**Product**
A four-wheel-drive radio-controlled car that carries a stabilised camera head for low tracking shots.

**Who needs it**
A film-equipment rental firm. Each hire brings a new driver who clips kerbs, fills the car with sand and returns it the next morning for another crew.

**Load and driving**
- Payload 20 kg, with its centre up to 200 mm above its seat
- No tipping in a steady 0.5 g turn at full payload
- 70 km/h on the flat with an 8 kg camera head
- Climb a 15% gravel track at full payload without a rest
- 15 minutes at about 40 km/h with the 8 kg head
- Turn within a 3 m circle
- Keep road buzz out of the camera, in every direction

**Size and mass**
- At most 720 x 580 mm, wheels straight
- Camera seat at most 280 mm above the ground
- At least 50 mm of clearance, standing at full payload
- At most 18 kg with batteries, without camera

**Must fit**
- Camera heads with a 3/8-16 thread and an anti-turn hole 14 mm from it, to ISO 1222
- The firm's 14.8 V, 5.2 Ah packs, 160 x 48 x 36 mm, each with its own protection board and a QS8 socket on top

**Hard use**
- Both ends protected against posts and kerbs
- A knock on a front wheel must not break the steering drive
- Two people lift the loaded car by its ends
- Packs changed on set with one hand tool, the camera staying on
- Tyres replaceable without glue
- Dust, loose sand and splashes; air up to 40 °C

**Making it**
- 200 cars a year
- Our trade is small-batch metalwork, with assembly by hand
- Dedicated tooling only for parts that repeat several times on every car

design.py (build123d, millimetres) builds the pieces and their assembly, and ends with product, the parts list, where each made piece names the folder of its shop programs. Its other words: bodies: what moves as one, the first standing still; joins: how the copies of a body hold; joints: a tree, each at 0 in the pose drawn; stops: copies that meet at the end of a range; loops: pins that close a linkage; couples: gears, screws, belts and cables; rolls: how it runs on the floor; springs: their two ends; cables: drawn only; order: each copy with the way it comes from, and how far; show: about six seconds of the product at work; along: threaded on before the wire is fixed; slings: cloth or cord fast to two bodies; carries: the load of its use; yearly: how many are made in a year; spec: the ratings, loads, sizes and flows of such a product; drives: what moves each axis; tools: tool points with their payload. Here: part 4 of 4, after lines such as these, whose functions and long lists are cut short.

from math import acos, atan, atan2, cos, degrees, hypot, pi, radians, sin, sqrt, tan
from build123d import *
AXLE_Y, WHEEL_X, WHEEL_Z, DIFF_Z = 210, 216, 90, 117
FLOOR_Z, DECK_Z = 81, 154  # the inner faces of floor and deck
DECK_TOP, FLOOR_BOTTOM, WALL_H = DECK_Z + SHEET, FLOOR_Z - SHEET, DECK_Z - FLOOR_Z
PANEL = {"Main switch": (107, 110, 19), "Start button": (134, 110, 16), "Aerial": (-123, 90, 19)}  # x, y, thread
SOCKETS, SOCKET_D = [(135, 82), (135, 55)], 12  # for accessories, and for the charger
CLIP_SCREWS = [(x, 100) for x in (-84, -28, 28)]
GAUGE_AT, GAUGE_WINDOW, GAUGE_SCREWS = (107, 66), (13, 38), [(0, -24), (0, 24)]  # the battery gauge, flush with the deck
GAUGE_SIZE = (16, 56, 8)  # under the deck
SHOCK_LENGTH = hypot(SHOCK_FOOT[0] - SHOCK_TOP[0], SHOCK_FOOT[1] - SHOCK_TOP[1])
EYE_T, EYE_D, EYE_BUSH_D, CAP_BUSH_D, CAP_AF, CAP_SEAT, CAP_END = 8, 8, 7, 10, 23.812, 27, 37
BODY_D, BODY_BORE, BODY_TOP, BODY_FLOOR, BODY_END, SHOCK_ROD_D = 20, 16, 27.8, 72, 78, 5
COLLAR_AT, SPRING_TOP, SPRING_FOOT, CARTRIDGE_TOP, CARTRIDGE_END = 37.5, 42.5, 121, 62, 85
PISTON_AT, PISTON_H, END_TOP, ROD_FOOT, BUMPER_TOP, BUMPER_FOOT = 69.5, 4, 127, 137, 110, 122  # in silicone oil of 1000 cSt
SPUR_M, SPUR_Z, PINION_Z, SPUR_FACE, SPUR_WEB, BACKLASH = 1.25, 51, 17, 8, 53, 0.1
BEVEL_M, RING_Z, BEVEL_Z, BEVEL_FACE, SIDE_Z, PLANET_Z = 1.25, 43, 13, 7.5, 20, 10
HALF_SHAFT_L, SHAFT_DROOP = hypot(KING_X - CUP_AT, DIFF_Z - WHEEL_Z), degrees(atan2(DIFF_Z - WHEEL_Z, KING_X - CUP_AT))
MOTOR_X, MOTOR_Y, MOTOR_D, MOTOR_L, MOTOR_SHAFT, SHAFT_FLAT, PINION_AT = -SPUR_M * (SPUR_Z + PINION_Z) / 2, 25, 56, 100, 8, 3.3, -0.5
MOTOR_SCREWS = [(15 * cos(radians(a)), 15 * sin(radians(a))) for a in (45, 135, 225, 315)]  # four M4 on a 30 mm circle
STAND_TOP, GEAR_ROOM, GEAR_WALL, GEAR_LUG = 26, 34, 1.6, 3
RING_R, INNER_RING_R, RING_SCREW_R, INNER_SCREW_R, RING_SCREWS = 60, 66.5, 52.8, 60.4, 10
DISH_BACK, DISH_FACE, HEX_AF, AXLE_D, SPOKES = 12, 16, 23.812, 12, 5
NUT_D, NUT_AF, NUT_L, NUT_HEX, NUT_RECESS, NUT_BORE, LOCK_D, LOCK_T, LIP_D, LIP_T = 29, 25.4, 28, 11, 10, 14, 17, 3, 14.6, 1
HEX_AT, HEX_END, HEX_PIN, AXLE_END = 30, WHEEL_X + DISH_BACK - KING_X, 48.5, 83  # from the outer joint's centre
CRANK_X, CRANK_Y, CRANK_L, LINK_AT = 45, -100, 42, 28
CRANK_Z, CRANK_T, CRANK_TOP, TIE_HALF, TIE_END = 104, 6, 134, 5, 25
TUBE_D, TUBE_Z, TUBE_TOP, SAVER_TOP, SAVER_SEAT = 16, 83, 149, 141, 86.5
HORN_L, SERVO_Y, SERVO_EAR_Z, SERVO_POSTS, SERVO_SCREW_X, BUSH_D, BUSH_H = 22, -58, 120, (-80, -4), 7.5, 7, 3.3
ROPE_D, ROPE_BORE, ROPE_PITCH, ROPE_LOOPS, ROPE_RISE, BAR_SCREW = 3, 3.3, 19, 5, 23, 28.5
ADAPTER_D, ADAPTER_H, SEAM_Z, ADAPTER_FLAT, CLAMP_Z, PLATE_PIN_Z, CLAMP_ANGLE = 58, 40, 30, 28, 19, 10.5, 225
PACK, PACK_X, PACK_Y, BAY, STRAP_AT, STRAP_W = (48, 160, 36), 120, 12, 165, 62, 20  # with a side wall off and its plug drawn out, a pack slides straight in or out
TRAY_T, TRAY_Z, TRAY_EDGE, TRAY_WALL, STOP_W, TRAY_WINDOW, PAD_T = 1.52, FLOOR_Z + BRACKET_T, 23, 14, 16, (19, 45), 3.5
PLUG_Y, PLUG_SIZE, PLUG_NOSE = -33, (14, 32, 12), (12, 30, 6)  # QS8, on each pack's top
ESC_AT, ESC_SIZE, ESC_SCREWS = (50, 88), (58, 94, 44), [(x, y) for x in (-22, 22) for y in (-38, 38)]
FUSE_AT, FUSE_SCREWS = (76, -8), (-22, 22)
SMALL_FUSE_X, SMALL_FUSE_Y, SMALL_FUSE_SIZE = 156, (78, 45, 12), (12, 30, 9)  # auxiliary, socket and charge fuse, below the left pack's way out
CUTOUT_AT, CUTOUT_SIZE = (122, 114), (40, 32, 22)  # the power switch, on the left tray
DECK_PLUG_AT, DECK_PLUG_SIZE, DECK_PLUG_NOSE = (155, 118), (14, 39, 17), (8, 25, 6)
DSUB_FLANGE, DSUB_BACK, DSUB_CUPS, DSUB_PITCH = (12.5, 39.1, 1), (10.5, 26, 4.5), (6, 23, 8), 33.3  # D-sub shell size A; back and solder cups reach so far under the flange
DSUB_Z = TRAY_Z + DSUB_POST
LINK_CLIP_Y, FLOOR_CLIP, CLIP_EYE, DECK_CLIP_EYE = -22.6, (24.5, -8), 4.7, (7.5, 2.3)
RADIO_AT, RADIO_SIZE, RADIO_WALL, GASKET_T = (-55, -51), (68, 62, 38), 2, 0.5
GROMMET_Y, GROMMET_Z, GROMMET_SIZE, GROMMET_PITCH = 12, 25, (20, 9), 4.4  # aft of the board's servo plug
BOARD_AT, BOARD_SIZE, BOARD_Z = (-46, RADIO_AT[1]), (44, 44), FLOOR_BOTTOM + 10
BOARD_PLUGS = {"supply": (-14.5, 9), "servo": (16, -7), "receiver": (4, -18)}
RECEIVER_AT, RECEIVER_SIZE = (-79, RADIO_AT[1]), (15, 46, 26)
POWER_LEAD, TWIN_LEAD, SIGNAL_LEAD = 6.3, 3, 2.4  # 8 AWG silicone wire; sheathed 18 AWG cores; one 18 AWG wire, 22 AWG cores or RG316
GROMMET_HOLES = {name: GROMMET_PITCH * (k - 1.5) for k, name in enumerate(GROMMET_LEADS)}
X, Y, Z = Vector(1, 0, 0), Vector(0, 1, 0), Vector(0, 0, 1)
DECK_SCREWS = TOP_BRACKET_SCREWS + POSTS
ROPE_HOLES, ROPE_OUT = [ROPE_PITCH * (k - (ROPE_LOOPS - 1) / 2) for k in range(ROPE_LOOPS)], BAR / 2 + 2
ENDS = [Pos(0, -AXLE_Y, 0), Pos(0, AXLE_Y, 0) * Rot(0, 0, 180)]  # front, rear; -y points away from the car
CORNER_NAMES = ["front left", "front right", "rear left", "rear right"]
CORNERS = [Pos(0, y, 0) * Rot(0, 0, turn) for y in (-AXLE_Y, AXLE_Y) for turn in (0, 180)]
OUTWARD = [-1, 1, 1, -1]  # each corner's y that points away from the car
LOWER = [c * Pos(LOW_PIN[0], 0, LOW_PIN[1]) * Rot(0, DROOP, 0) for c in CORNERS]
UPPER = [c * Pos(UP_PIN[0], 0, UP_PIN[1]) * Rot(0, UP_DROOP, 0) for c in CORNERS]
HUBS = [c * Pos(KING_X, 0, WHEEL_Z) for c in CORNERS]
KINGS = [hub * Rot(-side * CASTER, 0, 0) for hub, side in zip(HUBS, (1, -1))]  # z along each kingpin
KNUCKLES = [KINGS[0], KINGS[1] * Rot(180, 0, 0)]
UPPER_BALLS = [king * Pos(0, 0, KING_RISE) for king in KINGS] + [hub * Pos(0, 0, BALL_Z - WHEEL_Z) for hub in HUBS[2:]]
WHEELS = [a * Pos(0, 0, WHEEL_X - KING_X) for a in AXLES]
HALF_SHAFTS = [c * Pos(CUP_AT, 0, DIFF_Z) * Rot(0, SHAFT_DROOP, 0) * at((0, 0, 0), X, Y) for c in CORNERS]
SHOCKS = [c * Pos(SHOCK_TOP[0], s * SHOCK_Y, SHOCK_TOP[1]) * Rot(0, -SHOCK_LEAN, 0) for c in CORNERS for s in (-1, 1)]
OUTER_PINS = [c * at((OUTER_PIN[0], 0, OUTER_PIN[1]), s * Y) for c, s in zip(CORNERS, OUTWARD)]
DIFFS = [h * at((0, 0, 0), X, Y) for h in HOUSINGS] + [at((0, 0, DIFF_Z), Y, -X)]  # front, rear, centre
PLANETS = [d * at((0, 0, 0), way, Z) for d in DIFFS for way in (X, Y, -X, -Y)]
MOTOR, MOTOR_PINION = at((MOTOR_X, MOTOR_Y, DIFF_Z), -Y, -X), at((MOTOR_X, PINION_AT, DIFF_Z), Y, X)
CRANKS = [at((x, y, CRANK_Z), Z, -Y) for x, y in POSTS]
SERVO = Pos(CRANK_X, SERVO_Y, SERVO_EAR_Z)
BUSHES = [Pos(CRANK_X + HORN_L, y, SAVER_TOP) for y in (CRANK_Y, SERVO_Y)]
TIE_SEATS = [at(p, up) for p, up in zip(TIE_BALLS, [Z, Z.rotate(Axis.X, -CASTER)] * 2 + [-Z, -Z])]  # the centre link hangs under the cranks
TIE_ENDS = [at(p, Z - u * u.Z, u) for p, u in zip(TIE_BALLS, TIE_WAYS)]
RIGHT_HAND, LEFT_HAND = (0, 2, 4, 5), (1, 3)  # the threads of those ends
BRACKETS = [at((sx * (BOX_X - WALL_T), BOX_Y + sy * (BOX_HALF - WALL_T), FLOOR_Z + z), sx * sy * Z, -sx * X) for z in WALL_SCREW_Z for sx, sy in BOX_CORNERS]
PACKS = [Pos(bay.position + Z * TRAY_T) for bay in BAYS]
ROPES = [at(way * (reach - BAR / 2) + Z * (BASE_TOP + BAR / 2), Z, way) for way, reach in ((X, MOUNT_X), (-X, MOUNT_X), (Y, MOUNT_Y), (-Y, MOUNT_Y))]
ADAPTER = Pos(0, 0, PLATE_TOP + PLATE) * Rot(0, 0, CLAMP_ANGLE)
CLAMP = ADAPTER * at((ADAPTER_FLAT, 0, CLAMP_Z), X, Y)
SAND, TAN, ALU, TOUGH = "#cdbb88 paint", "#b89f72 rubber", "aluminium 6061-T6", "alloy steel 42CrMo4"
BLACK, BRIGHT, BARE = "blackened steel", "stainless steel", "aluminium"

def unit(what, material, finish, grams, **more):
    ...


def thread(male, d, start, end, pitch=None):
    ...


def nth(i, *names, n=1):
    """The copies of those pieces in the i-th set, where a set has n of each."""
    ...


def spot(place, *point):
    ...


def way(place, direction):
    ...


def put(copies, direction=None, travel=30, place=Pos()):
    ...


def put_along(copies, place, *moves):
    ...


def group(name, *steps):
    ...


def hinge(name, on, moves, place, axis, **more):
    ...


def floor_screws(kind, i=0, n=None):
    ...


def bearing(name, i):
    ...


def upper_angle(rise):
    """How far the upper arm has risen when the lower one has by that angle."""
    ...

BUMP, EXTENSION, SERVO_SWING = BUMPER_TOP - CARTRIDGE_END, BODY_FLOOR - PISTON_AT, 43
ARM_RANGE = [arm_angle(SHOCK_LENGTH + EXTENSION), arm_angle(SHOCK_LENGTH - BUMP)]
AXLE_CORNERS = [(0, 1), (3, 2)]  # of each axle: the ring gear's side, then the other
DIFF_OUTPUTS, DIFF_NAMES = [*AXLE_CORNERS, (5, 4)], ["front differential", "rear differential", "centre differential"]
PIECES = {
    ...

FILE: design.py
    "Tie rod end": unit("rod end M6, 9 mm ball, 6 mm housing", "aluminium", SAND, 4, threads=[thread(False, 6, (TIE_END, 0, 0), (TIE_END - 13, 0, 0))]),
    "Left-hand rod end": unit("rod end M6 left-hand, 9 mm ball, 6 mm housing", "aluminium", SAND, 4, threads=[thread(False, 6, (TIE_END, 0, 0), (TIE_END - 13, 0, 0))]),
    "Left-hand ball": unit("rod end M6 left-hand, 9 mm ball, 6 mm housing", "steel", BRIGHT, 3),
    "Left-hand nut": unit("thin nut M6 left-hand", "stainless steel", BRIGHT, 1.4, threads=[thread(False, 6, 0, 3)]),
    "Tie rod ball": unit("rod end M6, 9 mm ball, 6 mm housing", "steel", BRIGHT, 3),
    "Bump stop": unit("rubber bump stop 5 x 9 x 12", "rubber", "#cdbb88 rubber", 1),
    "Inner boot": unit("drive cup bellows boot 15 x 7 with beaded cuff", "rubber", "black rubber", 3),
    "Boot cuff": unit("drive cup bellows boot 15 x 7 with beaded cuff", "rubber", "black rubber", 1),
    "Outer boot": unit("CV joint bellows boot 20 x 7", "rubber", "black rubber", 3),
    "Tyre insert": unit("foam tyre insert 167 x 120 x 48", "foam", "grey foam", 25),
    "Wire rope": unit("stainless wire rope 3 mm, 7 x 19", "wire rope", SAND, 19, flexible=True),
    "Battery strap": unit("hook-and-loop webbing strap 20 mm", "fabric", "black fabric", 5, flexible=True),
    "Battery": unit("lithium polymer pack 14.8 V 5.2 Ah 45C with balancing protection board for two in series, thermistor and QS8 socket", "plastic", "#27344f plastic", 550),
    "Pack plug": unit("keyed plug QS8, 110 A, 280 A peak", "plastic", "black plastic", 18),
    "Pack pad": unit("self-adhesive foam pad 16 x 11 x 3.5", "foam", "grey foam", 0.1),
    "Motor stator": unit("sensored brushless motor 56 x 100, 960 rpm/V, 29.6 V, 200 A peak", "aluminium", "black paint", 620, threads=[thread(False, 4, (x, y, 0), (x, y, -10)) for x, y in MOTOR_SCREWS]),
    "Motor rotor": unit("sensored brushless motor 56 x 100, 960 rpm/V, 29.6 V, 200 A peak", "steel", "steel", 280),
    "Servo case": unit("metal-geared steering servo 55 kg cm, 7.4 V 4.5 A, with horn", "plastic", "black plastic", 185),
    "Servo output": unit("metal-geared steering servo 55 kg cm, 7.4 V 4.5 A, with horn", "aluminium", BARE, 12, threads=[thread(False, 4, (HORN_L, 0, SAVER_TOP - SERVO_EAR_Z), (HORN_L, 0, SAVER_TOP - SERVO_EAR_Z - 6))]),
    "Speed controller": unit("waterproof potted sensored brushless speed controller 33.6 V 200 A with fan, brake and thermal cut-out", "aluminium", "black paint", 340, threads=[thread(False, 4, (x, y, 0), (x, y, 11)) for x, y in ESC_SCREWS]),
    "Fuse": unit("MIDI fuse 100 A 58 V in its holder", "plastic", "black plastic", 40, threads=[thread(False, 4, (0, y, 0), (0, y, 11)) for y in FUSE_SCREWS]),
    "Auxiliary fuse": unit("low-profile blade fuse 3 A 58 V in its holder", "plastic", "black plastic", 6),
    "Socket fuse": unit("self-resetting fuse 5 A 60 V in its holder", "plastic", "black plastic", 6),
    "Charge fuse": unit("low-profile blade fuse 7.5 A 58 V in its holder", "plastic", "black plastic", 6),
    "Deck socket": unit("latching D-sub connector 11W1: ten 7.5 A contacts and a coaxial one", "plastic", "black plastic", 8),
    "Deck plug": unit("latching D-sub connector 11W1: ten 7.5 A contacts and a coaxial one", "plastic", "black plastic", 12),
    "Deck clip": unit("nylon P-clip 2.5 for M4", "plastic", "black plastic", 0.3),
    "Grommet": unit("slit slide-in rubber grommet for four leads, 2 x 3 and 2 x 2.4, and a 2 mm wall", "rubber", "black rubber", 2),
    "Power switch": unit("solid-state anti-spark switch 60 V 200 A", "aluminium", "black paint", 50),
    "Cable clip": unit("self-adhesive cable clip 9 x 7", "plastic", "black plastic", 0.5),
    "Receiver": unit("2.4 GHz radio receiver 7.4 V 0.1 A with failsafe, voltage telemetry and aerial socket", "plastic", "black plastic", 15),
    "Main switch": unit("rotary switch 19 mm, 36 V 2 A", "plastic", "black plastic", 18, threads=[thread(True, 19, 0, -10, 1)]),
    "Start button": unit("push button switch 16 mm, 36 V 2 A", "steel", BRIGHT, 14, threads=[thread(True, 16, 0, -10, 1)]),
    "Aerial": unit("2.4 GHz puck aerial 30 mm with plastic cap and M19 stud", "plastic", BARE, 20, threads=[thread(True, 19, 0, -10, 1)]),
    "Socket": unit("capped panel socket 12 mm, 36 V 5 A", "plastic", "black plastic", 6, threads=[thread(True, 12, 0, -10, 1)]),
    "Charge socket": unit("capped 2-pole panel socket 12 mm, 36 V 7.5 A", "plastic", "black plastic", 6, threads=[thread(True, 12, 0, -10, 1)]),
    "Battery gauge": unit("sealed panel battery gauge 8 to 63 V, 5 mA", "plastic", "#8a9bb4 plastic", 10, threads=[thread(False, 3, (x, y, 0), (x, y, -6)) for x, y in GAUGE_SCREWS]),
    "Switch nut": unit("panel nut M19x1", "brass", "nickel", 3, threads=[thread(False, 19, 0, 3, 1)]),
    "Button nut": unit("panel nut M16x1", "brass", "nickel", 3, threads=[thread(False, 16, 0, 3, 1)]),
    "Socket nut": unit("panel nut M12x1", "brass", "nickel", 2, threads=[thread(False, 12, 0, 3, 1)]),
}
THREADS = {
    "Shock cap": [thread(False, BODY_D, -CAP_END, -BODY_TOP, 1)],
    "Shock body": [thread(True, BODY_D, -BODY_TOP, -BODY_END, 1)],
    "Preload collar": [thread(False, BODY_D, -COLLAR_AT, -SPRING_TOP - 2, 1)],
    "Seal cartridge": [thread(False, BODY_D, -CARTRIDGE_TOP, -BODY_END, 1)],
    "Shock rod": [thread(True, SHOCK_ROD_D, -ROD_FOOT, -END_TOP + 1), thread(True, 3, PISTON_H + 5 - PISTON_AT, 2 - PISTON_AT)],
    "Shock eye": [thread(False, SHOCK_ROD_D, SHOCK_LENGTH - END_TOP, SHOCK_LENGTH - ROD_FOOT - 1.5)],
    "Stub axle": [thread(True, AXLE_D, AXLE_END, HEX_END + 2)],
    "Wheel nut": [thread(False, AXLE_D, NUT_RECESS, NUT_L - LIP_T - LOCK_T)],
    "Crank tube": [thread(True, TUBE_D, 0, 12, 1)],
    "Saver nut": [thread(False, TUBE_D, 0, SAVER_SEAT - TUBE_Z, 1)],
}
PIECES["Lamp socket"]["inside"] = "black paint"
PIECES["Wheel nut"]["set"] = True
for piece, planned in THREADS.items():
    PIECES[piece]["threads"] = planned

BODIES, JOINS, JOINTS, LOOPS, COUPLES, STOPS, SPRINGS, ORDER = {"frame": []}, [], [], [], [], [], [], []


def fit_bearing(name, i, shaft, housing, shaft_body, housing_body):
    """One ring is pressed, on the shaft or in the housing that is named; the other is a slip fit between shoulders."""
    inner, outer = bearing(name, i)
    BODIES[shaft_body].append(inner)
    BODIES[housing_body].append(outer)
    JOINS.extend([ring, partner, "press"] for ring, partner in ((inner, shaft), (outer, housing)) if partner)


# ---- Motor and differentials
BODIES["rotor"] = ["Motor rotor-1", "Motor pinion-1", "Pinion screw-1"]
JOINTS.append(hinge("motor", "frame", "rotor", MOTOR, -Z))
COUPLES.append({"follows": "motor", "drive": "centre differential", "ratio": -SPUR_Z / PINION_Z, "between": ["Motor pinion-1", "Spur gear-1"]})
for d, (name, place, (near, far)) in enumerate(zip(DIFF_NAMES, DIFFS, DIFF_OUTPUTS)):
    case, seal, lid = nth(d, "Differential case", "Lid seal", "Differential lid")
    gear, planets, shims, pins = f"Ring gear-{d + 1}" if d < 2 else "Spur gear-1", nth(d, "Planet gear", n=4), nth(d, "Planet shim", n=4), nth(d, "Planet pin", n=4)
    outputs = [copy for o in (near, far) for copy in nth(o, "Output seal", "Side shim", "Side gear", "Side gear screw", "Drive cup")]
    BODIES[name] = [case, seal, lid, gear, *planets, *shims, *pins, *outputs, *nth(d, "Differential screw", n=4)]
    JOINTS.append(hinge(name, "frame", name, place, -Z if d == 1 else Z))
    JOINS += [[pin, case, "press"] for pin in pins]
    fit_bearing("Differential", near, lid, None, name, "frame")
    fit_bearing("Differential", far, case, None, name, "frame")
    side = lambda o, s: [put(bearing("Differential", o), -s * Z, 15, place), put(nth(o, "Output seal"), s * Z, 35, place), put(nth(o, "Side shim"), s * Z, 35, place),
                         put(nth(o, "Side gear"), s * Z, 35, place), put(nth(o, "Drive cup"), -s * Z, 25, place), put(nth(o, "Side gear screw"), s * Z, 35, place)]
    ORDER += [group(f"{name} lid", put(lid), put(gear, Z, 20, place), {"put": [seal], "in_place": "opened"}, *side(near, -1)),
              group(name, put(case), *side(far, 1), *[step for k in range(4) for step in (put(planets[k], Z, 25, place), put(shims[k], Z, 25, place), put(pins[k], Z, 20, PLANETS[4 * d + k]))],
                    put(f"@{name} lid", Z, 20, place), put(nth(d, "Differential screw", n=4), Z, 45, place))]

# ---- Shocks: the two of a corner each swing on their own bush, but always alike, so they share their bodies
for i, corner in enumerate(CORNER_NAMES):
    name, rods, place = f"{corner} shocks", f"{corner} shock rods", SHOCKS[2 * i]
    BODIES[name] = nth(i, "Shock cap", "Cap bush", "Diaphragm", "Shock body", "Preload collar", "Seal cartridge", "Shock spring", n=2) + nth(i, "Rod seal", n=4)
    BODIES[rods] = nth(i, "Shock rod", "Piston", "Piston nut", "Bump stop", "Spring cup", "Shock eye", n=2)
    JOINTS += [hinge(name, "frame", name, place, Y), {**hinge(rods, name, rods, place * Pos(0, 0, -BODY_END), Z), "type": "slide", "range": [-EXTENSION, BUMP], "lifted": True}]
    LOOPS.append({"between": [rods, f"{corner} lower arm"], "at": spot(place, 0, 0, -SHOCK_LENGTH), "axis": way(place, Y)})
    STOPS += [{"joint": rods, "at": -EXTENSION, "between": nth(2 * i, "Piston", "Shock body")}, {"joint": rods, "at": BUMP, "between": nth(2 * i, "Bump stop", "Seal cartridge")}]
    for k in (2 * i, 2 * i + 1):
        place, seals = SHOCKS[k], nth(k, "Rod seal", n=2)
        SPRINGS.append({"copy": f"Shock spring-{k + 1}", "from": [name, spot(place, 0, 0, -SPRING_TOP)], "to": [rods, spot(place, 0, 0, -SPRING_FOOT)]})
        JOINS.append([*nth(k, "Cap bush", "Shock cap"), "press"])
        ORDER += [group(f"shock {k + 1}", put(nth(k, "Shock body")), put(nth(k, "Preload collar"), Z, 25, place), put(seals[0], -Z, 10, place), put(seals[1], -Z, 10, place),
                        put(nth(k, "Seal cartridge"), -Z, 25, place), put(nth(k, "Shock rod"), -Z, 30, place), put(nth(k, "Piston"), Z, 50, place), put(nth(k, "Piston nut"), Z, 50, place),
                        put(nth(k, "Diaphragm"), Z, 10, place), put(nth(k, "Shock cap"), Z, 20, place),
                        put(nth(k, "Bump stop"), -Z, 35, place), put(nth(k, "Shock spring"), -Z, 100, place), put(nth(k, "Spring cup"), -Z, 25, place), put(nth(k, "Shock eye"), -Z, 20, place),
                        put(nth(k, "Cap bush"), Y, 15, place), put(nth(k, "Shock spacer", "Eye bush"), -Y if k % 2 else Y, 20, place))]

# ---- Corners
CORNER_STEPS = []
sprung = {"holds_by": "load", "lifted": True}
for i, (name, corner, out) in enumerate(zip(CORNER_NAMES, CORNERS, OUTWARD)):
    lower, upper, carrier, wheel, barrel, shaft = (f"{name} {part}" for part in ("lower arm", "upper arm", "carrier", "wheel", "barrel", "half shaft"))
    front = i < 2
    hub, housing = (f"{name} knuckle", f"Knuckle-{i + 1}") if front else (carrier, f"Rear upright-{i - 1}")
    arm, jaws = (f"Front upper arm-{i + 1}", ("Hub carrier-1", "Right hub carrier-1")[i]) if front else (f"Upper arm-{i - 1}", None)
    (axle, bone, rim, tyre), bushes = nth(i, "Stub axle", "Half shaft", "Rim", "Tyre"), nth(i, "Kingpin bush", n=2)
    BODIES[lower] = nth(i, "Lower arm", "Outer pin", "Outer pin nut") + nth(i, "Shock screw", "Eye bush", n=2)
    BODIES[upper] = [arm, *nth(i, "Camber stud", "Camber nut", "Upper rod end")]
    BODIES[wheel] = nth(i, "Stub axle", "Joint pin", "Bearing spacer", "Hex hub", "Hex pin", "Rim", "Tyre", "Tyre insert", "Bead ring", "Inner bead ring", "Wheel nut", "Locking ring") + nth(i, "Bead screw", n=2 * RING_SCREWS)
    BODIES[DIFF_NAMES[i // 2]] += nth(i, "Boot cuff")
    BODIES[barrel], BODIES[shaft] = nth(i, "Joint barrel"), nth(i, "Half shaft", "Drive pin", "Inner boot", "Outer boot")
    JOINTS += [hinge(lower, "frame", lower, LOWER[i], -Y, range=ARM_RANGE, **sprung),
               hinge(upper, "frame", upper, UPPER[i], -Y, range=[upper_angle(rise) for rise in ARM_RANGE], **sprung), hinge(carrier, lower, carrier, OUTER_PINS[i], Z)]
    if front:
        BODIES[carrier] = [jaws, *bushes]
        JOINS += [[bush, jaws, "press"] for bush in bushes]
        BODIES[hub] = nth(i, "Knuckle", "Steering arm", "King post", "Kingpin", "Upper ball", "Front ball screw") + nth(i, "Steering arm screw", "Kingpin screw", n=2) + nth(2 * i + 1, "Ball spacer", "Tie rod screw") + nth(i, "Left-hand ball")
        JOINTS.append(hinge(hub, carrier, hub, KINGS[i], Z))
    else:
        BODIES[carrier] = [housing, f"Upper ball-{i + 1}", f"Rear ball screw-{i - 1}", f"Ball spacer-{i + 5}"]
    JOINTS += [hinge(wheel, hub, wheel, WHEELS[i], Z if i % 2 == 0 else -Z), hinge(barrel, wheel, barrel, HUBS[i], Z), hinge(shaft, barrel, shaft, HUBS[i], Y)]
    LOOPS += [{"between": [upper, hub], "type": "ball", "at": spot(UPPER_BALLS[i], 0, 0, 0), "axis": [0, 0, 1]},
              {"between": [DIFF_NAMES[i // 2], shaft], "type": "slot", "at": spot(HALF_SHAFTS[i], 0, 0, 0), "axis": way(corner, Y), "along": way(corner, X)}]
    COUPLES.append({"follows": wheel, "drive": DIFF_NAMES[i // 2], "ratio": 1, "between": nth(i, "Drive pin", "Drive cup")})
    for k in (0, 1):
        fit_bearing("Hub", 2 * i + k, None, housing, wheel, hub)
    JOINS += [[f"Drive pin-{i + 1}", bone, "press"], [f"Joint pin-{i + 1}", axle, "press"], [f"Hex pin-{i + 1}", axle, "press"], [*nth(i, "Wheel nut", "Locking ring"), "stake"]]
    # Each boot is stretched over the ball onto the shaft, and bends with its joint
    JOINS += [[f"Inner boot-{i + 1}", bone, "press"], [*nth(i, "Boot cuff", "Drive cup"), "press"], [f"Outer boot-{i + 1}", bone, "press"]]
    ORDER += [group(shaft, put(bone), put(nth(i, "Joint barrel"), Y, 20, corner), put(axle, X, 20, corner), put(nth(i, "Joint pin"), Z, 25, corner),
                    put(nth(i, "Drive pin"), Y, 20, corner), {"put": nth(i, "Outer boot", "Inner boot", "Boot cuff"), "in_place": "opened"}),
              group(f"{name} hub", put(housing), put(bearing("Hub", 2 * i), -X, 30, corner), put(nth(i, "Bearing spacer"), X, 20, corner), put(bearing("Hub", 2 * i + 1), X, 15, corner),
                    *([put(nth(i, "Steering arm"), Y, 15, KNUCKLES[i]), put(nth(i, "Steering arm screw", n=2), Y, 15, KNUCKLES[i])] if front else [])),
              group(upper, put(arm), *[put(nth(i, part), X, 45, UPPER[i]) for part in ("Camber stud", "Camber nut")], put(nth(i, "Upper rod end", "Upper ball"), X, 30, UPPER[i])),
              group(wheel, put(rim), put(nth(i, "Tyre insert"), X, 60, corner), {"put": [tyre], "in_place": "opened"},
                    *[step for k, (ring, side) in enumerate((("Bead ring", X), ("Inner bead ring", -X))) for step in (put(nth(i, ring), side, 15, corner), put(nth(2 * i + k, "Bead screw", n=RING_SCREWS), side, 15, corner))]),
              group(f"{name} wheel nut", put(nth(i, "Locking ring")), put(nth(i, "Wheel nut"), -X, 10, corner))]
    if front:
        ORDER.append(group(carrier, put(jaws), put_along(bushes[0], KINGS[i], -Z * 10, X * 20), put_along(bushes[1], KINGS[i], Z * 10, X * 20)))
    pins, nuts = nth(i, "Inner pin", n=2), nth(i, "Inner pin nut", n=2)
    outer_pin = [put(nth(i, "Outer pin"), -out * Y, 50, corner), put(nth(i, "Outer pin nut"), out * Y, 15, corner)]
    half_shaft = put_along(f"@{shaft}", corner, X * 19, X.rotate(Axis.Y, SHAFT_DROOP) * 160)
    CORNER_STEPS.append([put(nth(i, "Lower arm"), X, 30, LOWER[i]), put(pins[0], out * Y, 100, corner), put(nuts[0], -out * Y, 15, corner),
                         *([put(f"@{carrier}", X, 50, corner), *outer_pin, half_shaft, put(f"@{name} hub", X, 100, corner), put(nth(i, "King post"), Z, 25, KINGS[i]), put(nth(i, "Kingpin"), -Z, 25, KINGS[i]),
                            put(nth(i, "Kingpin screw", n=2), -X - Y, 15, KNUCKLES[i])] if front else [half_shaft, put(f"@{name} hub", X, 100, corner), *outer_pin, put(f"Ball spacer-{i + 5}", Z, 15)]),
                         put(nth(i, "Hex hub"), X, 60, corner), put(nth(i, "Hex pin"), Y, 30, corner),
                         put(f"@{upper}", Z, 30), put(pins[1], out * Y, 100, corner), put(nuts[1], -out * Y, 15, corner), put(f"Front ball screw-{i + 1}" if front else f"Rear ball screw-{i - 1}", Z, 30, UPPER_BALLS[i])])

# ---- Axle modules and guards
for e, (end, corners) in enumerate(zip(ENDS, AXLE_CORNERS)):
    name, shaft = ("front", "rear")[e], DIFF_NAMES[2]
    pinion, carrier, dogbone = nth(e, "Bevel pinion", "Pinion carrier", "Dogbone")
    pins, cushions = nth(2 + e, "Drive pin", n=2), nth(e, "Cushion", n=2)
    BODIES[shaft] += [pinion, dogbone, *pins, *nth(e, "Pinion spacer", "Pinion cup", "Cup screw"), *cushions]  # the dogbone floats in its cups, and turns with one output
    JOINS += [[pin, dogbone, "press"] for pin in pins]
    COUPLES.append({"follows": DIFF_NAMES[e], "drive": "centre differential", "ratio": -BEVEL_Z / RING_Z, "between": [f"Ring gear-{e + 1}", pinion]})
    for k in (0, 1):
        fit_bearing("Pinion", 2 * e + k, pinion, None, shaft, "frame")
    bulkheads, screws = nth(e, "Bulkhead", n=2), nth(e, "Bulkhead screw", n=4)
    shocks = [step for i in corners for step in (
        *[s for k in (2 * i, 2 * i + 1) for s in (put(f"@shock {k + 1}", Z, 170, SHOCKS[k]), put(nth(k, "Shock screw"), Y if k % 2 else -Y, 30, CORNERS[i]))],
        put(f"Shock washer-{2 * i + 1}", -Y, 10, end), put(nth(i, "Shock bolt"), -Y, 85, end), put(f"Shock washer-{2 * i + 2}", Y, 15, end), put(nth(i, "Shock nut"), Y, 15, end))]
    ORDER += [group(f"{name} pinion", put(pinion), put(bearing("Pinion", 2 * e), Y, 35, end), put(nth(e, "Pinion spacer"), Y, 30, end), put(carrier, Y, 35, end), put(bearing("Pinion", 2 * e + 1), Y, 25, end),
                    put(nth(e, "Pinion cup"), Y, 20, end), put(nth(e, "Cup screw"), -Z, 10), put(cushions[1], Y, 20, end)),
              group(f"{name} axle", put(nth(e, "Axle housing")), put(f"@{DIFF_NAMES[e]}", X, 70, end), put(nth(e, "Housing cover"), X, 35, end), put(nth(e, "Cover screw", n=4), X, 20, end),
                    put(f"@{name} pinion", Y, 25, end), put(bulkheads[0], -Y, 10, end), put(screws[:2], -Y, 20, end), put(bulkheads[1], Y, 45, end), put(screws[2:], Y, 20, end),
                    *CORNER_STEPS[corners[0]], *CORNER_STEPS[corners[1]], put(nth(e, "Tower mount"), Z, 15), put(nth(e, "Mount screw", n=4), Z, 40),
                    put(nth(e, "Tower"), Z, 30), put(nth(e, "Tower screw", n=4), -Y, 25, end), *shocks),
              group(f"{name} dogbone", put(dogbone), put(pins, X, 20))]
    cheeks, wings, rails, struts = nth(e, "Cheek", n=2), nth(e, "Left wing", "Right wing"), nth(e, "Left rail", "Right rail"), nth(e, "Wing strut", n=4)
    between, sockets = nth(e, "Guard foot", "Skid", "Badge plate") + nth(e, "Cross bar", n=2), nth(e, "Lamp socket", n=2)
    JOINS += [[part, cheek, "weld"] for part in between for cheek in cheeks]  # TIG with 5356 filler, in a jig, and left as welded
    for k in (0, 1):
        JOINS += [[part, cheeks[k], "weld"] for part in (wings[k], rails[k], sockets[k])] + [[f"Hoop-{e + 1}", wings[k], "weld"], [rails[k], wings[k], "weld"]]
        JOINS += [[strut, rod, "weld"] for strut in struts[2 * k:2 * k + 2] for rod in (wings[k], rails[k])]
    ORDER.append(group(f"{name} guard", put(between[0]), put(cheeks[0], X, 15, end), put(cheeks[1], -X, 15, end), *[put(part, -Y, 30, end) for part in between[3:] + between[1:3]], put(sockets, -Y, 15, end),
                       *[step for k, s in enumerate((1, -1)) for step in (put(rails[k], s * X, 15, end), put(wings[k], s * X, 15, end), put(struts[2 * k:2 * k + 2], -Y, 15, end))], put(nth(e, "Hoop"), Z, 15)))

# ---- Steering
TIE_PARTS = {n: nth(k, *names) for hand, names in ((RIGHT_HAND, ("Tie rod nut", "Tie rod end", "Tie rod ball")), (LEFT_HAND, ("Left-hand nut", "Left-hand rod end", "Left-hand ball"))) for k, n in enumerate(hand)}
BODIES["servo horn"], BODIES["drag link"] = ["Servo output-1", "Link bush-2", "Link screw-2"], ["Drag link-1"]
for k, side in enumerate(("left", "right")):
    crank, tube, post = f"{side} crank", *nth(k, "Crank tube", "Steering post")
    BODIES[crank] = nth(k, "Crank tube", "Steering crank") + [copy for n in (2 * k, 4 + k) for copy in nth(n, "Ball spacer", "Tie rod screw") + TIE_PARTS[n][2:]]
    BODIES[crank] += ["Crank screw-1"] if k else nth(0, "Saver arm", "Saver spring", "Saver nut", "Link bush", "Link screw")  # the saver gives only in a knock
    for n in (0, 1):
        fit_bearing("Crank", 2 * k + n, None, tube, "frame", crank)
    JOINTS.append(hinge(crank, "frame", crank, CRANKS[k], Z))
    saver = [put("Crank screw-1", X, 10)] if k else [put("Saver spring-1", -Z, 35), put("Saver nut-1", -Z, 25)]
    ORDER.append(group(crank, put(tube), put(bearing("Crank", 2 * k), -Z, 10), put(nth(k, "Post sleeve"), Z, 70), put(bearing("Crank", 2 * k + 1), Z, 10), *([] if k else [put("Saver arm-1", -Z, 60)]),
                       put(nth(k, "Steering crank"), -Z, 55), *saver, put(post, -Z, 75), put(nth(k, "Post spacer"), Z, 10)))
for k, (name, rod, first, second) in enumerate((("left tie rod", "Tie rod-1", "left crank", "front left knuckle"), ("right tie rod", "Tie rod-2", "right crank", "front right knuckle"),
                                                ("centre link", "Centre link-1", "left crank", "right crank"))):
    BODIES[name] = [rod, *TIE_PARTS[2 * k][:2], *TIE_PARTS[2 * k + 1][:2]]
    JOINTS.append({**hinge(name, first, name, TIE_ENDS[2 * k], X), "type": "ball"})
    LOOPS.append({"between": [name, second], "type": "ball", "at": spot(TIE_ENDS[2 * k + 1], 0, 0, 0), "axis": [0, 0, 1]})
    ORDER.append(group(name, put(rod), *[step for n in (2 * k, 2 * k + 1) for step in (put(TIE_PARTS[n][0], -X, 20, TIE_ENDS[n]), put(TIE_PARTS[n][1:], -X, 20, TIE_ENDS[n]))]))
JOINTS += [hinge("steering", "frame", "servo horn", SERVO, Z, range=[-SERVO_SWING, SERVO_SWING]), hinge("drag link", "servo horn", "drag link", BUSHES[1], Z)]
LOOPS.append({"between": ["drag link", "left crank"], "at": spot(BUSHES[0], 0, 0, 2), "axis": [0, 0, 1]})

# ---- Rope mount
LOW_BARS, HIGH_BARS = ([f"{kind} rope bar-{n}" for kind in ("Side", "End") for n in numbers] for numbers in ((1, 3), (2, 4)))
BODIES["platform"] = [*HIGH_BARS, *nth(1, "Bar screw", n=8), *nth(0, "Socket screw", "Adapter screw", n=4),
                      *nth(0, "Gimbal plate", "Adapter flange", "Adapter socket", "Key pin", "Adapter spigot", "Tripod screw", "Locating screw", "Clamp plate", "Plate pin", "Clamp screw")]
JOINS += [[pin, "Adapter socket-1", "press"] for pin in nth(0, "Key pin", "Plate pin")]
for k in range(4):
    low, high = (nth(2 * k + n, "Rope screw", n=ROPE_LOOPS) for n in (0, 1))
    BODIES["platform"] += high
    ORDER.append(group(f"isolator {k + 1}", put(LOW_BARS[k]), put(HIGH_BARS[k], Z, 15), {"put": nth(k, "Wire rope"), "in_place": "threaded"}, put(low, -Z, 10), put(high, Z, 10)))
JOINTS.append(hinge("rope mount", "frame", "platform", ROPES[0] * Pos(ROPE_OUT + ROPE_RISE / 2, 0, ROPE_RISE / 2), X, range=[-5, 5], flexes="Wire rope-1"))

# ---- Electrics
JOINS += [[part, sheet, "press"] for name, sheet in (("Standoff", "Floor-1"), ("Deck nut", "Deck-1")) for part in nth(0, name, n=4)]
JOINS += [[part, "Battery tray-1", "press"] for part in nth(0, "Tray standoff", n=2)]
TAPED = {"Floor-1": ["Auxiliary fuse-1", "Socket fuse-1", "Charge fuse-1", "Cable clip-2"], "Bearing stand-1": ["Cable clip-1"], "Radio box-1": ["Receiver-1"],
         "Battery tray-1": ["Power switch-1", *nth(0, "Pack pad", n=2)], "Battery tray-2": nth(1, "Pack pad", n=2)}
JOINS += [[*nth(k, "Pack plug", "Battery"), "press"] for k in (0, 1)]  # held by its contacts
JOINS += [[part, sheet, "glue"] for sheet, parts in TAPED.items() for part in parts]  # double-sided tape
JOINS += [[strap, part, "tie"] for k in (0, 1) for strap in nth(k, "Battery strap", n=2) for part in nth(k, "Battery", "Battery tray")]  # closed by hook and loop

ORDER += [
    group("motor", put("Motor plate-1"), put(["Motor stator-1", "Motor rotor-1"], Y, 35), put(nth(0, "Motor screw", n=4), -Y, 20), put("Motor pinion-1", -Y, 25), put("Pinion screw-1", -Z, 15),
          put("@centre differential", -Y, 45), put("Gear cover-1", -Y, 65), put(nth(0, "Gear cover screw", n=3), -Y, 45), put("Bearing stand-1", -Y, 35), put("Cable clip-1", Z, 10)),
    group("cranks", put("@centre link"), put(nth(2, "Ball spacer", n=2), Z, 10), put("@left crank", Z, 30), put("Tie rod screw-5", -Z, 30), put("@right crank", Z, 30), put("Tie rod screw-6", -Z, 30)),
    group("tray 1", put("Battery tray-1"), put(nth(0, "Tray standoff", n=2), -Z, 25), put(nth(0, "Pack pad", n=2), Z, 20)),
    group("tray 2", put("Battery tray-2"), put(nth(1, "Pack pad", n=2), Z, 20)),
    group("deck", put("Deck-1"), put(nth(0, "Deck nut", n=4), -Z, 10), put([f"{name}-1" for name in PANEL] + nth(0, "Socket", "Charge socket"), Z, 40), put(nth(0, "Switch nut", "Socket nut", n=2) + ["Button nut-1"], -Z, 40),
          put("Battery gauge-1", -Z, 15), put(nth(0, "Gauge screw", n=2), Z, 15), put(nth(0, "Clip screw", n=3), Z, 15), put(nth(0, "Deck clip", n=3), -Z, 15), put(nth(0, "Clip nut", n=3), -Z, 15)),
    group("adapter", put("Adapter socket-1"), put("Key pin-1", Z, 35), put("Plate pin-1", Z, 15, CLAMP), put("Adapter flange-1", -Z, 10), put(nth(0, "Socket screw", n=4), -Z, 15)),
    group("spigot", put("Adapter spigot-1"), put("Tripod screw-1", -Z, 40), put("Locating screw-1", Z, 15)),
    group("rope mount", put("Mount base-1"), *[put(f"@isolator {k + 1}", Z, 15) for k in range(4)], put(nth(0, "Bar screw", n=8), -Z, 15), put("Gimbal plate-1", Z, 10), put(nth(1, "Bar screw", n=8), Z, 15)),
    put("Floor-1"), put(nth(0, "Standoff", n=4), -Z, 15), put("Radio box-1", Z, 20), put("Power board-1", Z, 40), put(nth(0, "Board screw", n=4), Z, 40), put("Receiver-1", Z, 40),
    put("Grommet-1", Z, 25), put("Gasket-1", Z, 10), put("Radio lid-1", Z, 10), put(nth(0, "Lid screw", n=4), Z, 15), put(TAPED["Floor-1"], Z, 20), put("@motor", Z, 80), put(floor_screws("Stand"), -Z, 15),
    put("@cranks", Z, 80), put(floor_screws("Steering", 0, 2), -Z, 15),
    *[step for e, name in enumerate(("front", "rear")) for step in (put(f"Cushion-{2 * e + 1}", -Y, 20, ENDS[e]), put(f"@{name} dogbone", -Y, 20, ENDS[e]), put(f"@{name} axle", -Y, 130, ENDS[e]), put(floor_screws("Housing", e, 4), -Z, 15))],
    put(nth(0, "Ball spacer", n=4), Z, 8), *[put_along(f"@{side} tie rod", Pos(), Y * 14, Z * 60) for side in ("left", "right")], *[put(nth(k, "Tie rod screw"), Z, 25, TIE_SEATS[k]) for k in range(4)],
    put(nth(0, "Servo post", n=2), Z, 80), put(floor_screws("Steering")[2:], -Z, 15), put(["Servo case-1", "Servo output-1"], Z, 60), put(nth(0, "Servo screw", n=4), Z, 40),
    put("Drag link-1", Z, 20), put(nth(0, "Link bush", n=2), Z, 20), put(nth(0, "Link screw", n=2), Z, 20),
    put(["Speed controller-1", "Fuse-1"], Z, 80), put(floor_screws("Electrics"), -Z, 15),
    put(nth(0, "Corner bracket", n=4), Z, 30), put(floor_screws("Bracket"), -Z, 15), put("@tray 1", Z, 70), put("@tray 2", Z, 70), put(nth(0, "Tray screw", n=8), Z, 50), put(["Power switch-1", "Deck socket-1"], Z, 50),
    put(nth(0, "Flange screw", n=2), Z, 15),
    put("Rear wall-1", Z, 90), put(nth(0, "Front wall", n=2), Z, 90),
    *[step for b, place in enumerate(BRACKETS) for step in ([put(nth(b, "Corner bracket"), Z, 20)] if b > 3 else []) + [put(f"Wall screw-{2 * b + 1}", -Y, 13, place)]],
    put("@deck", Z, 130), put(nth(0, "Deck screw", n=len(DECK_SCREWS)), Z, 15), put(nth(0, "Neck screw", n=4), Z, 15), put_along("Deck plug-1", Pos(), Z * 7, X * 20),
    *[step for k, out in enumerate((X, -X)) for step in (
        put(nth(k, "Battery"), out, 80), {"put": nth(k, "Battery strap", n=2), "in_place": "wound"}, put_along(nth(k, "Pack plug"), Pos(), Z * 7, out * 60),
        put(nth(k, "Side wall"), out, 10), put([f"Wall screw-{2 * b + 2}" for b in range(k, len(BRACKETS), 2)], out, 15))],
    *[step for e, name in enumerate(("front", "rear")) for step in (put(f"@{name} guard", -Y, 40, ENDS[e]), put(floor_screws("Guard", e, 3), -Z, 15))],
    put("@rope mount", Z, 90), put_along(nth(0, "Base screw", n=4)[0], Pos(), Z * 10, -X * 30 - Y * 30), put_along("Base screw-2", Pos(), Z * 10, Y * 30 - X * 30),
    put_along("Base screw-3", Pos(), Z * 10, X * 30 - Y * 30), put_along("Base screw-4", Pos(), Z * 10, X * 30 + Y * 30), put("@adapter", Z, 40), put(nth(0, "Adapter screw", n=4), Z, 45),
    put("@spigot", Z, 30), put("Clamp plate-1", Z, 6, CLAMP), put("Clamp screw-1", Z, 25, CLAMP),
    *[step for i, name in enumerate(CORNER_NAMES) for step in (put(f"@{name} wheel", X, 90, CORNERS[i]), put(f"@{name} wheel nut", X, 45, CORNERS[i]))],
]


def cable(d, colour, *corners):
    """A lead along those corners, each bent to a radius of three diameters."""
    points = [Vector(p) for p in corners]
    ways = [(b - a).normalized() for a, b in zip(points, points[1:])]
    through = [(points[0], ways[0])]
    for corner, before, after in zip(points[1:], ways, ways[1:]):
        back = 3 * d * tan(radians(before.get_angle(after) / 2))
        through += [(corner - before * back, before), (corner + after * back, after)]
    through.append((points[-1], ways[-1]))
    apart = [now for last, now in zip([None, *through], through) if last is None or (now[0] - last[0]).length > 0.5 or now is through[-1]]
    return {"d": d, "finish": f"{colour} rubber", "through": [["frame", [round(v, 2) for v in point], [round(v, 3) for v in direction]] for point, direction in apart]}


def into_board(name, z):
    """From that height down into a plug of the power board."""
    x, y = BOARD_AT[0] + BOARD_PLUGS[name][0], BOARD_AT[1] + BOARD_PLUGS[name][1]
    return (x, y, z), (x, y, BOARD_Z + 7)


def at_plug(k, pole, x):
    """Out of the inner side of a pack's plug, as far as x; plus is the front pole (-1)."""
    side, y, z = (1, -1)[k], PACKS[k].position.Y + PLUG_Y + 7 * pole, TRAY_Z + TRAY_T + PACK[2] + PLUG_SIZE[2] / 2
    return (side * (PACK_X - PLUG_SIZE[0] / 2), y, z), (side * x, y, z)


def at_fuse(k, end, x, z):
    """Out of a small fuse's front (-1) or rear terminal, as far as x."""
    return (SMALL_FUSE_X - SMALL_FUSE_SIZE[0] / 2, SMALL_FUSE_Y[k] + 7 * end, z), (x, SMALL_FUSE_Y[k] + 7 * end, z)


def at_cup(y, z):
    """Out of a solder cup of the deck socket, down to z."""
    return (DECK_PLUG_AT[0] - 1, y, DSUB_Z - DSUB_CUPS[2]), (DECK_PLUG_AT[0] - 1, y, z)


def under_tray(y, x):
    """From a solder cup down between the tray's lugs to the floor, and along it to x."""
    return *at_cup(y, 100), (141, y, LOW_RUN), (x, y, LOW_RUN)


def through_grommet(name, x, z):
    """From that place under the front dogbone up through the lead's own hole."""
    y = RADIO_AT[1] + GROMMET_Y + GROMMET_HOLES[name]
    return (x, y, z), (2, y, z), (-10, y, RADIO_RUN), (-31, y, RADIO_RUN)


def to_radio(name, lane, y):
    """From y along the floor round the gear cover, through the clip and into the radio box."""
    x, across = FLOOR_CLIP[0] + 2.9 * lane, 7.5 - 2.9 * lane
    return (x + 18.2, y, CLIP_RUN), (x + 18.2, across, CLIP_RUN), (x, across, CLIP_RUN), *through_grommet(name, x, CLIP_RUN)


CUTOUT_SIDE, CUTOUT_FAR, CUTOUT_TOP = CUTOUT_AT[0] - CUTOUT_SIZE[0] / 2, CUTOUT_AT[0] + CUTOUT_SIZE[0] / 2, TRAY_Z + TRAY_T + CUTOUT_SIZE[2]
ESC_SIDE, ESC_FAR, ESC_FRONT = ESC_AT[0] - ESC_SIZE[0] / 2, ESC_AT[0] + ESC_SIZE[0] / 2, ESC_AT[1] - ESC_SIZE[1] / 2
HOOD_SIDE, HOOD_FRONT = DECK_PLUG_AT[0] - DECK_PLUG_SIZE[0] / 2, DECK_PLUG_AT[1] - DECK_PLUG_SIZE[1] / 2
RECEIVER_SIDE, LINK_Z, LUG_Z = RECEIVER_AT[0] + RECEIVER_SIZE[0] / 2, DIFF_Z + STAND_TOP + CLIP_EYE, DECK_TOP - 9.5
LOW_RUN, CLIP_RUN, HIGH_RUN, RADIO_RUN, SWITCH_RUN, SOCKET_RUN = 82.6, 84, 86.5, FLOOR_Z + GROMMET_Z, 127.7, 132.5  # the heights at which leads lie
# 29.6 V, 80 A, 120 A for 2 s with the controller's peak locked at 60%: two 14.8 V packs in series -> 100 A fuse -> power switch -> speed controller -> three phases and Hall sensors of the motor.
#   The main switch on the deck works the power switch, and is the stop switch: it cuts motor, servo and accessory socket. The start button wakes the controller,
#   which also brakes, feeds its own fan and cuts off at low voltage.
# 29.6 V, 1.5 A: power switch, which takes its minus from the controller -> 3 A auxiliary fuse, in the plus core of a twin lead -> power board. Nothing else hangs on this fuse.
# 7.4 V, 5 A: step-down converter of the power board -> steering servo (4.5 A at stall) and receiver.
# 29.6 V, 5 A: power switch -> self-resetting socket fuse, in the plus core of a twin lead -> accessory socket and battery gauge.
# 33.6 V, 5 A from an 8-cell charger, across both packs in series, with the main switch off: charge socket -> 7.5 A charge fuse -> 100 A fuse -> plus of the left pack;
#   minus of the right pack -> the controller's minus terminal -> return lead -> charge socket. Each pack's board bleeds each cell at 4.2 V, which levels all eight, and opens at 4.25 V.
# Signals: aerial on the deck -> coaxial lead -> receiver -> speed controller (throttle; it brakes when the signal is lost); receiver -> power board -> servo (steering).
# All leads of the deck end in the deck plug, behind the left side wall, each with a loop that lets the plug come 7 up and 20 out.
# A pack's plug has only its two heavy leads, both on its inner side, each with a loop that lets the plug come 7 up and 60 out; no lead crosses a pack's way out.
CABLES = [
    cable(POWER_LEAD, "red", *at_plug(0, -1, 80), (80, -81, 134.5), (80, -81, 93), (80, FUSE_AT[1] - 30, 93)),
    cable(POWER_LEAD, "red", (FUSE_AT[0], FUSE_AT[1] + 22, 101), (FUSE_AT[0], FUSE_AT[1] + 22, 123), (82.6, 60, 117), (82.6, 105, 109.5), (CUTOUT_SIDE, 105, 109.5)),
    cable(POWER_LEAD, "red", (CUTOUT_SIDE, 122, 109.5), (ESC_FAR, 122, 109.5)),
    cable(TWIN_LEAD, "black", (CUTOUT_SIDE, 114, 111), (ESC_FAR, 114, 111)),
    cable(POWER_LEAD, "black", *at_plug(0, 1, 87), (87, 36, 143), (48, 36, 146), (48, LINK_CLIP_Y, LINK_Z), (-40, LINK_CLIP_Y, LINK_Z), (-40, -66, 144), (-82, -66, 140), *at_plug(1, -1, 82)[::-1]),
    cable(POWER_LEAD, "black", *at_plug(1, 1, 83), (-83, 62, 146), (-83, 75, 86), (-83, 134, 86), (-30, 134, 92), (0, 127, 97), (ESC_SIDE, 127, 97)),
    *[cable(POWER_LEAD, colour, (MOTOR_X + 21, y, 98.5), (ESC_SIDE, y, 97)) for colour, y in (("blue", 101), ("yellow", 109), ("orange", 117))],
    cable(TWIN_LEAD, "black", (MOTOR_X + 21, 93, 98.5), (ESC_SIDE, 90, 97)),
    # Auxiliary and socket fuses
    cable(TWIN_LEAD, "red", (128, 109.5, CUTOUT_TOP), (128, 109.5, 123.5), (146, 109.5, 123.5), (146, 109.5, LOW_RUN), (137, 98, LOW_RUN), *at_fuse(0, -1, 137, LOW_RUN)[::-1]),
    cable(TWIN_LEAD, "red", *at_fuse(0, -1, 140.5, HIGH_RUN), *at_fuse(1, 1, 140.5, HIGH_RUN)[::-1]),
    cable(TWIN_LEAD, "red", *at_fuse(0, 1, 116, HIGH_RUN), (116, 33, CLIP_RUN), *to_radio("supply", 0, 33), (-44, -39, 117), *into_board("supply", 117)),
    cable(TWIN_LEAD, "red", *under_tray(116.5, 126), (131, 90, LOW_RUN), *at_fuse(1, -1, 131, LOW_RUN)[::-1]),
    # Charging: plus, and the return
    cable(SIGNAL_LEAD, "red", (FUSE_AT[0] + 10, FUSE_AT[1] + 22, CLIP_RUN), (100, FUSE_AT[1] + 22, CLIP_RUN), *at_fuse(2, -1, 130, CLIP_RUN)[::-1]),
    cable(SIGNAL_LEAD, "red", *under_tray(120, 122), (127, 90, LOW_RUN), *at_fuse(2, 1, 127, LOW_RUN)[::-1]),
    cable(SIGNAL_LEAD, "black", *at_cup(129, 95.7), (143, 136, 95.7), (110, 138, 109), (ESC_FAR, 130, 112.5)),
    # Signals on the chassis
    cable(SIGNAL_LEAD, "black", *at_cup(113, 95.7), (CUTOUT_FAR, 113, 95.7)),
    cable(SIGNAL_LEAD, "black", *at_cup(126, 95.7), (142, 132.5, 95.7), (110, 134, 106), (ESC_FAR, 130, 109)),
    cable(SIGNAL_LEAD, "brown", *under_tray(123, 118), (123, 90, LOW_RUN), (123, 29, LOW_RUN), *to_radio("aerial", 1, 29), (-46, -42, 103), (-58, -56, 103), (RECEIVER_SIDE, -56, 103)),
    cable(SIGNAL_LEAD, "black", (FLOOR_CLIP[0] + 15.3, ESC_FRONT, CLIP_RUN), *to_radio("throttle", -1, 30)[1:-1], (RECEIVER_SIDE, RADIO_AT[1] + GROMMET_Y + GROMMET_HOLES["throttle"], RADIO_RUN)),
    cable(TWIN_LEAD, "black", *through_grommet("servo", CRANK_X - 15, 100)[:-1], (-49, RADIO_AT[1] + GROMMET_Y + GROMMET_HOLES["servo"], RADIO_RUN), (-49, -62, 117), *into_board("servo", 117)),
    cable(SIGNAL_LEAD, "black", (RECEIVER_SIDE, -69, 107), *into_board("receiver", 107)),
    # The deck's leads
    cable(SIGNAL_LEAD, "black", (*PANEL["Main switch"][:2], DECK_TOP - 22), (*PANEL["Main switch"][:2], SWITCH_RUN), (92, 110, SWITCH_RUN), (92, 130, SWITCH_RUN), (HOOD_SIDE, 130, SWITCH_RUN)),
    cable(SIGNAL_LEAD, "black", (*PANEL["Start button"][:2], DECK_TOP - 22), (*PANEL["Start button"][:2], SWITCH_RUN), (117, 110, SWITCH_RUN), (117, 126, SWITCH_RUN), (HOOD_SIDE, 126, SWITCH_RUN)),
    cable(TWIN_LEAD, "black", (SOCKETS[0][0] + SOCKET_D / 2, SOCKETS[0][1], LUG_Z), (150, SOCKETS[0][1], LUG_Z), (150, 60, LUG_Z), (160, 60, SOCKET_RUN), (160, HOOD_FRONT, SOCKET_RUN)),
    cable(TWIN_LEAD, "black", (SOCKETS[1][0] + SOCKET_D / 2, SOCKETS[1][1], LUG_Z), (151, SOCKETS[1][1], LUG_Z), (151, 35, LUG_Z), (137, 35, SOCKET_RUN), (152, 85, SOCKET_RUN), (152, HOOD_FRONT, SOCKET_RUN)),
    cable(SIGNAL_LEAD, "black", (GAUGE_AT[0] + GAUGE_SIZE[0] / 2, SOCKETS[0][1], LUG_Z), (SOCKETS[0][0] - SOCKET_D / 2, SOCKETS[0][1], LUG_Z)),
    cable(SIGNAL_LEAD, "brown", (PANEL["Aerial"][0] + PANEL["Aerial"][2] / 2, PANEL["Aerial"][1], LUG_Z), (-106, PANEL["Aerial"][1], LUG_Z),
          *[(x, CLIP_SCREWS[0][1] + DECK_CLIP_EYE[0], DECK_Z - DECK_CLIP_EYE[1]) for x in (-98, 50)], (50, 138, 122), (130, 134, SWITCH_RUN), (HOOD_SIDE, 134, SWITCH_RUN)),
]

product = {
    "name": "RC camera gimbal car",
    "yearly": 200,
    "pieces": PIECES,
    "bodies": BODIES,
    "joins": JOINS,
    "joints": JOINTS,
    "loops": LOOPS,
    "couples": COUPLES,
    "stops": STOPS,
    "springs": SPRINGS,
    "slings": [[f"Wire rope-{k}", "frame", "platform"] for k in (2, 3, 4)],
    "drives": [{"joint": "centre differential", "by": ["Motor stator-1", "Motor rotor-1"], "rated": 2.4, "peak": 5.8, "speed": 56800},
               {"joint": "steering", "by": ["Servo case-1", "Servo output-1"], "rated": 1.9, "peak": 5.4, "speed": 300}],
    "tools": [{"on": "Adapter spigot-1", "at": spot(ADAPTER, 0, 0, ADAPTER_H), "payload_kg": 20}],
    "rolls": {"along": [0, -1, 0], "wheels": [[f"{name} wheel", f"Tyre-{i + 1}"] for i, name in enumerate(CORNER_NAMES)], "driven_by": "rear left wheel"},
    "cables": CABLES,
    "carries": [{"on": ["Adapter spigot-1"], "newtons": 200}],
    "order": ORDER,
    "show": [{"move": {"steering": 40}, "seconds": 0.6}, {"move": {"steering": -40}, "seconds": 1}, {"move": {"steering": 0}, "seconds": 0.6},
             {"move": {"centre differential": -360 * RING_Z / BEVEL_Z}, "seconds": 2},
             {"move": {"front left lower arm": 12, "rear right lower arm": 12, "rope mount": 3}, "seconds": 0.5},
             {"move": {"front left lower arm": 0, "rear right lower arm": 0, "front right lower arm": 12, "rear left lower arm": 12, "rope mount": -3}, "seconds": 0.6},
             {"move": {"front right lower arm": 0, "rear left lower arm": 0, "rope mount": 0}, "seconds": 0.5}],
    "spec": {"grams": 13400, "volts": 29.6, "mates": [["Tripod screw-1", "3/8-16"], ["Gimbal plate-1", "3/8-16"]]},
}
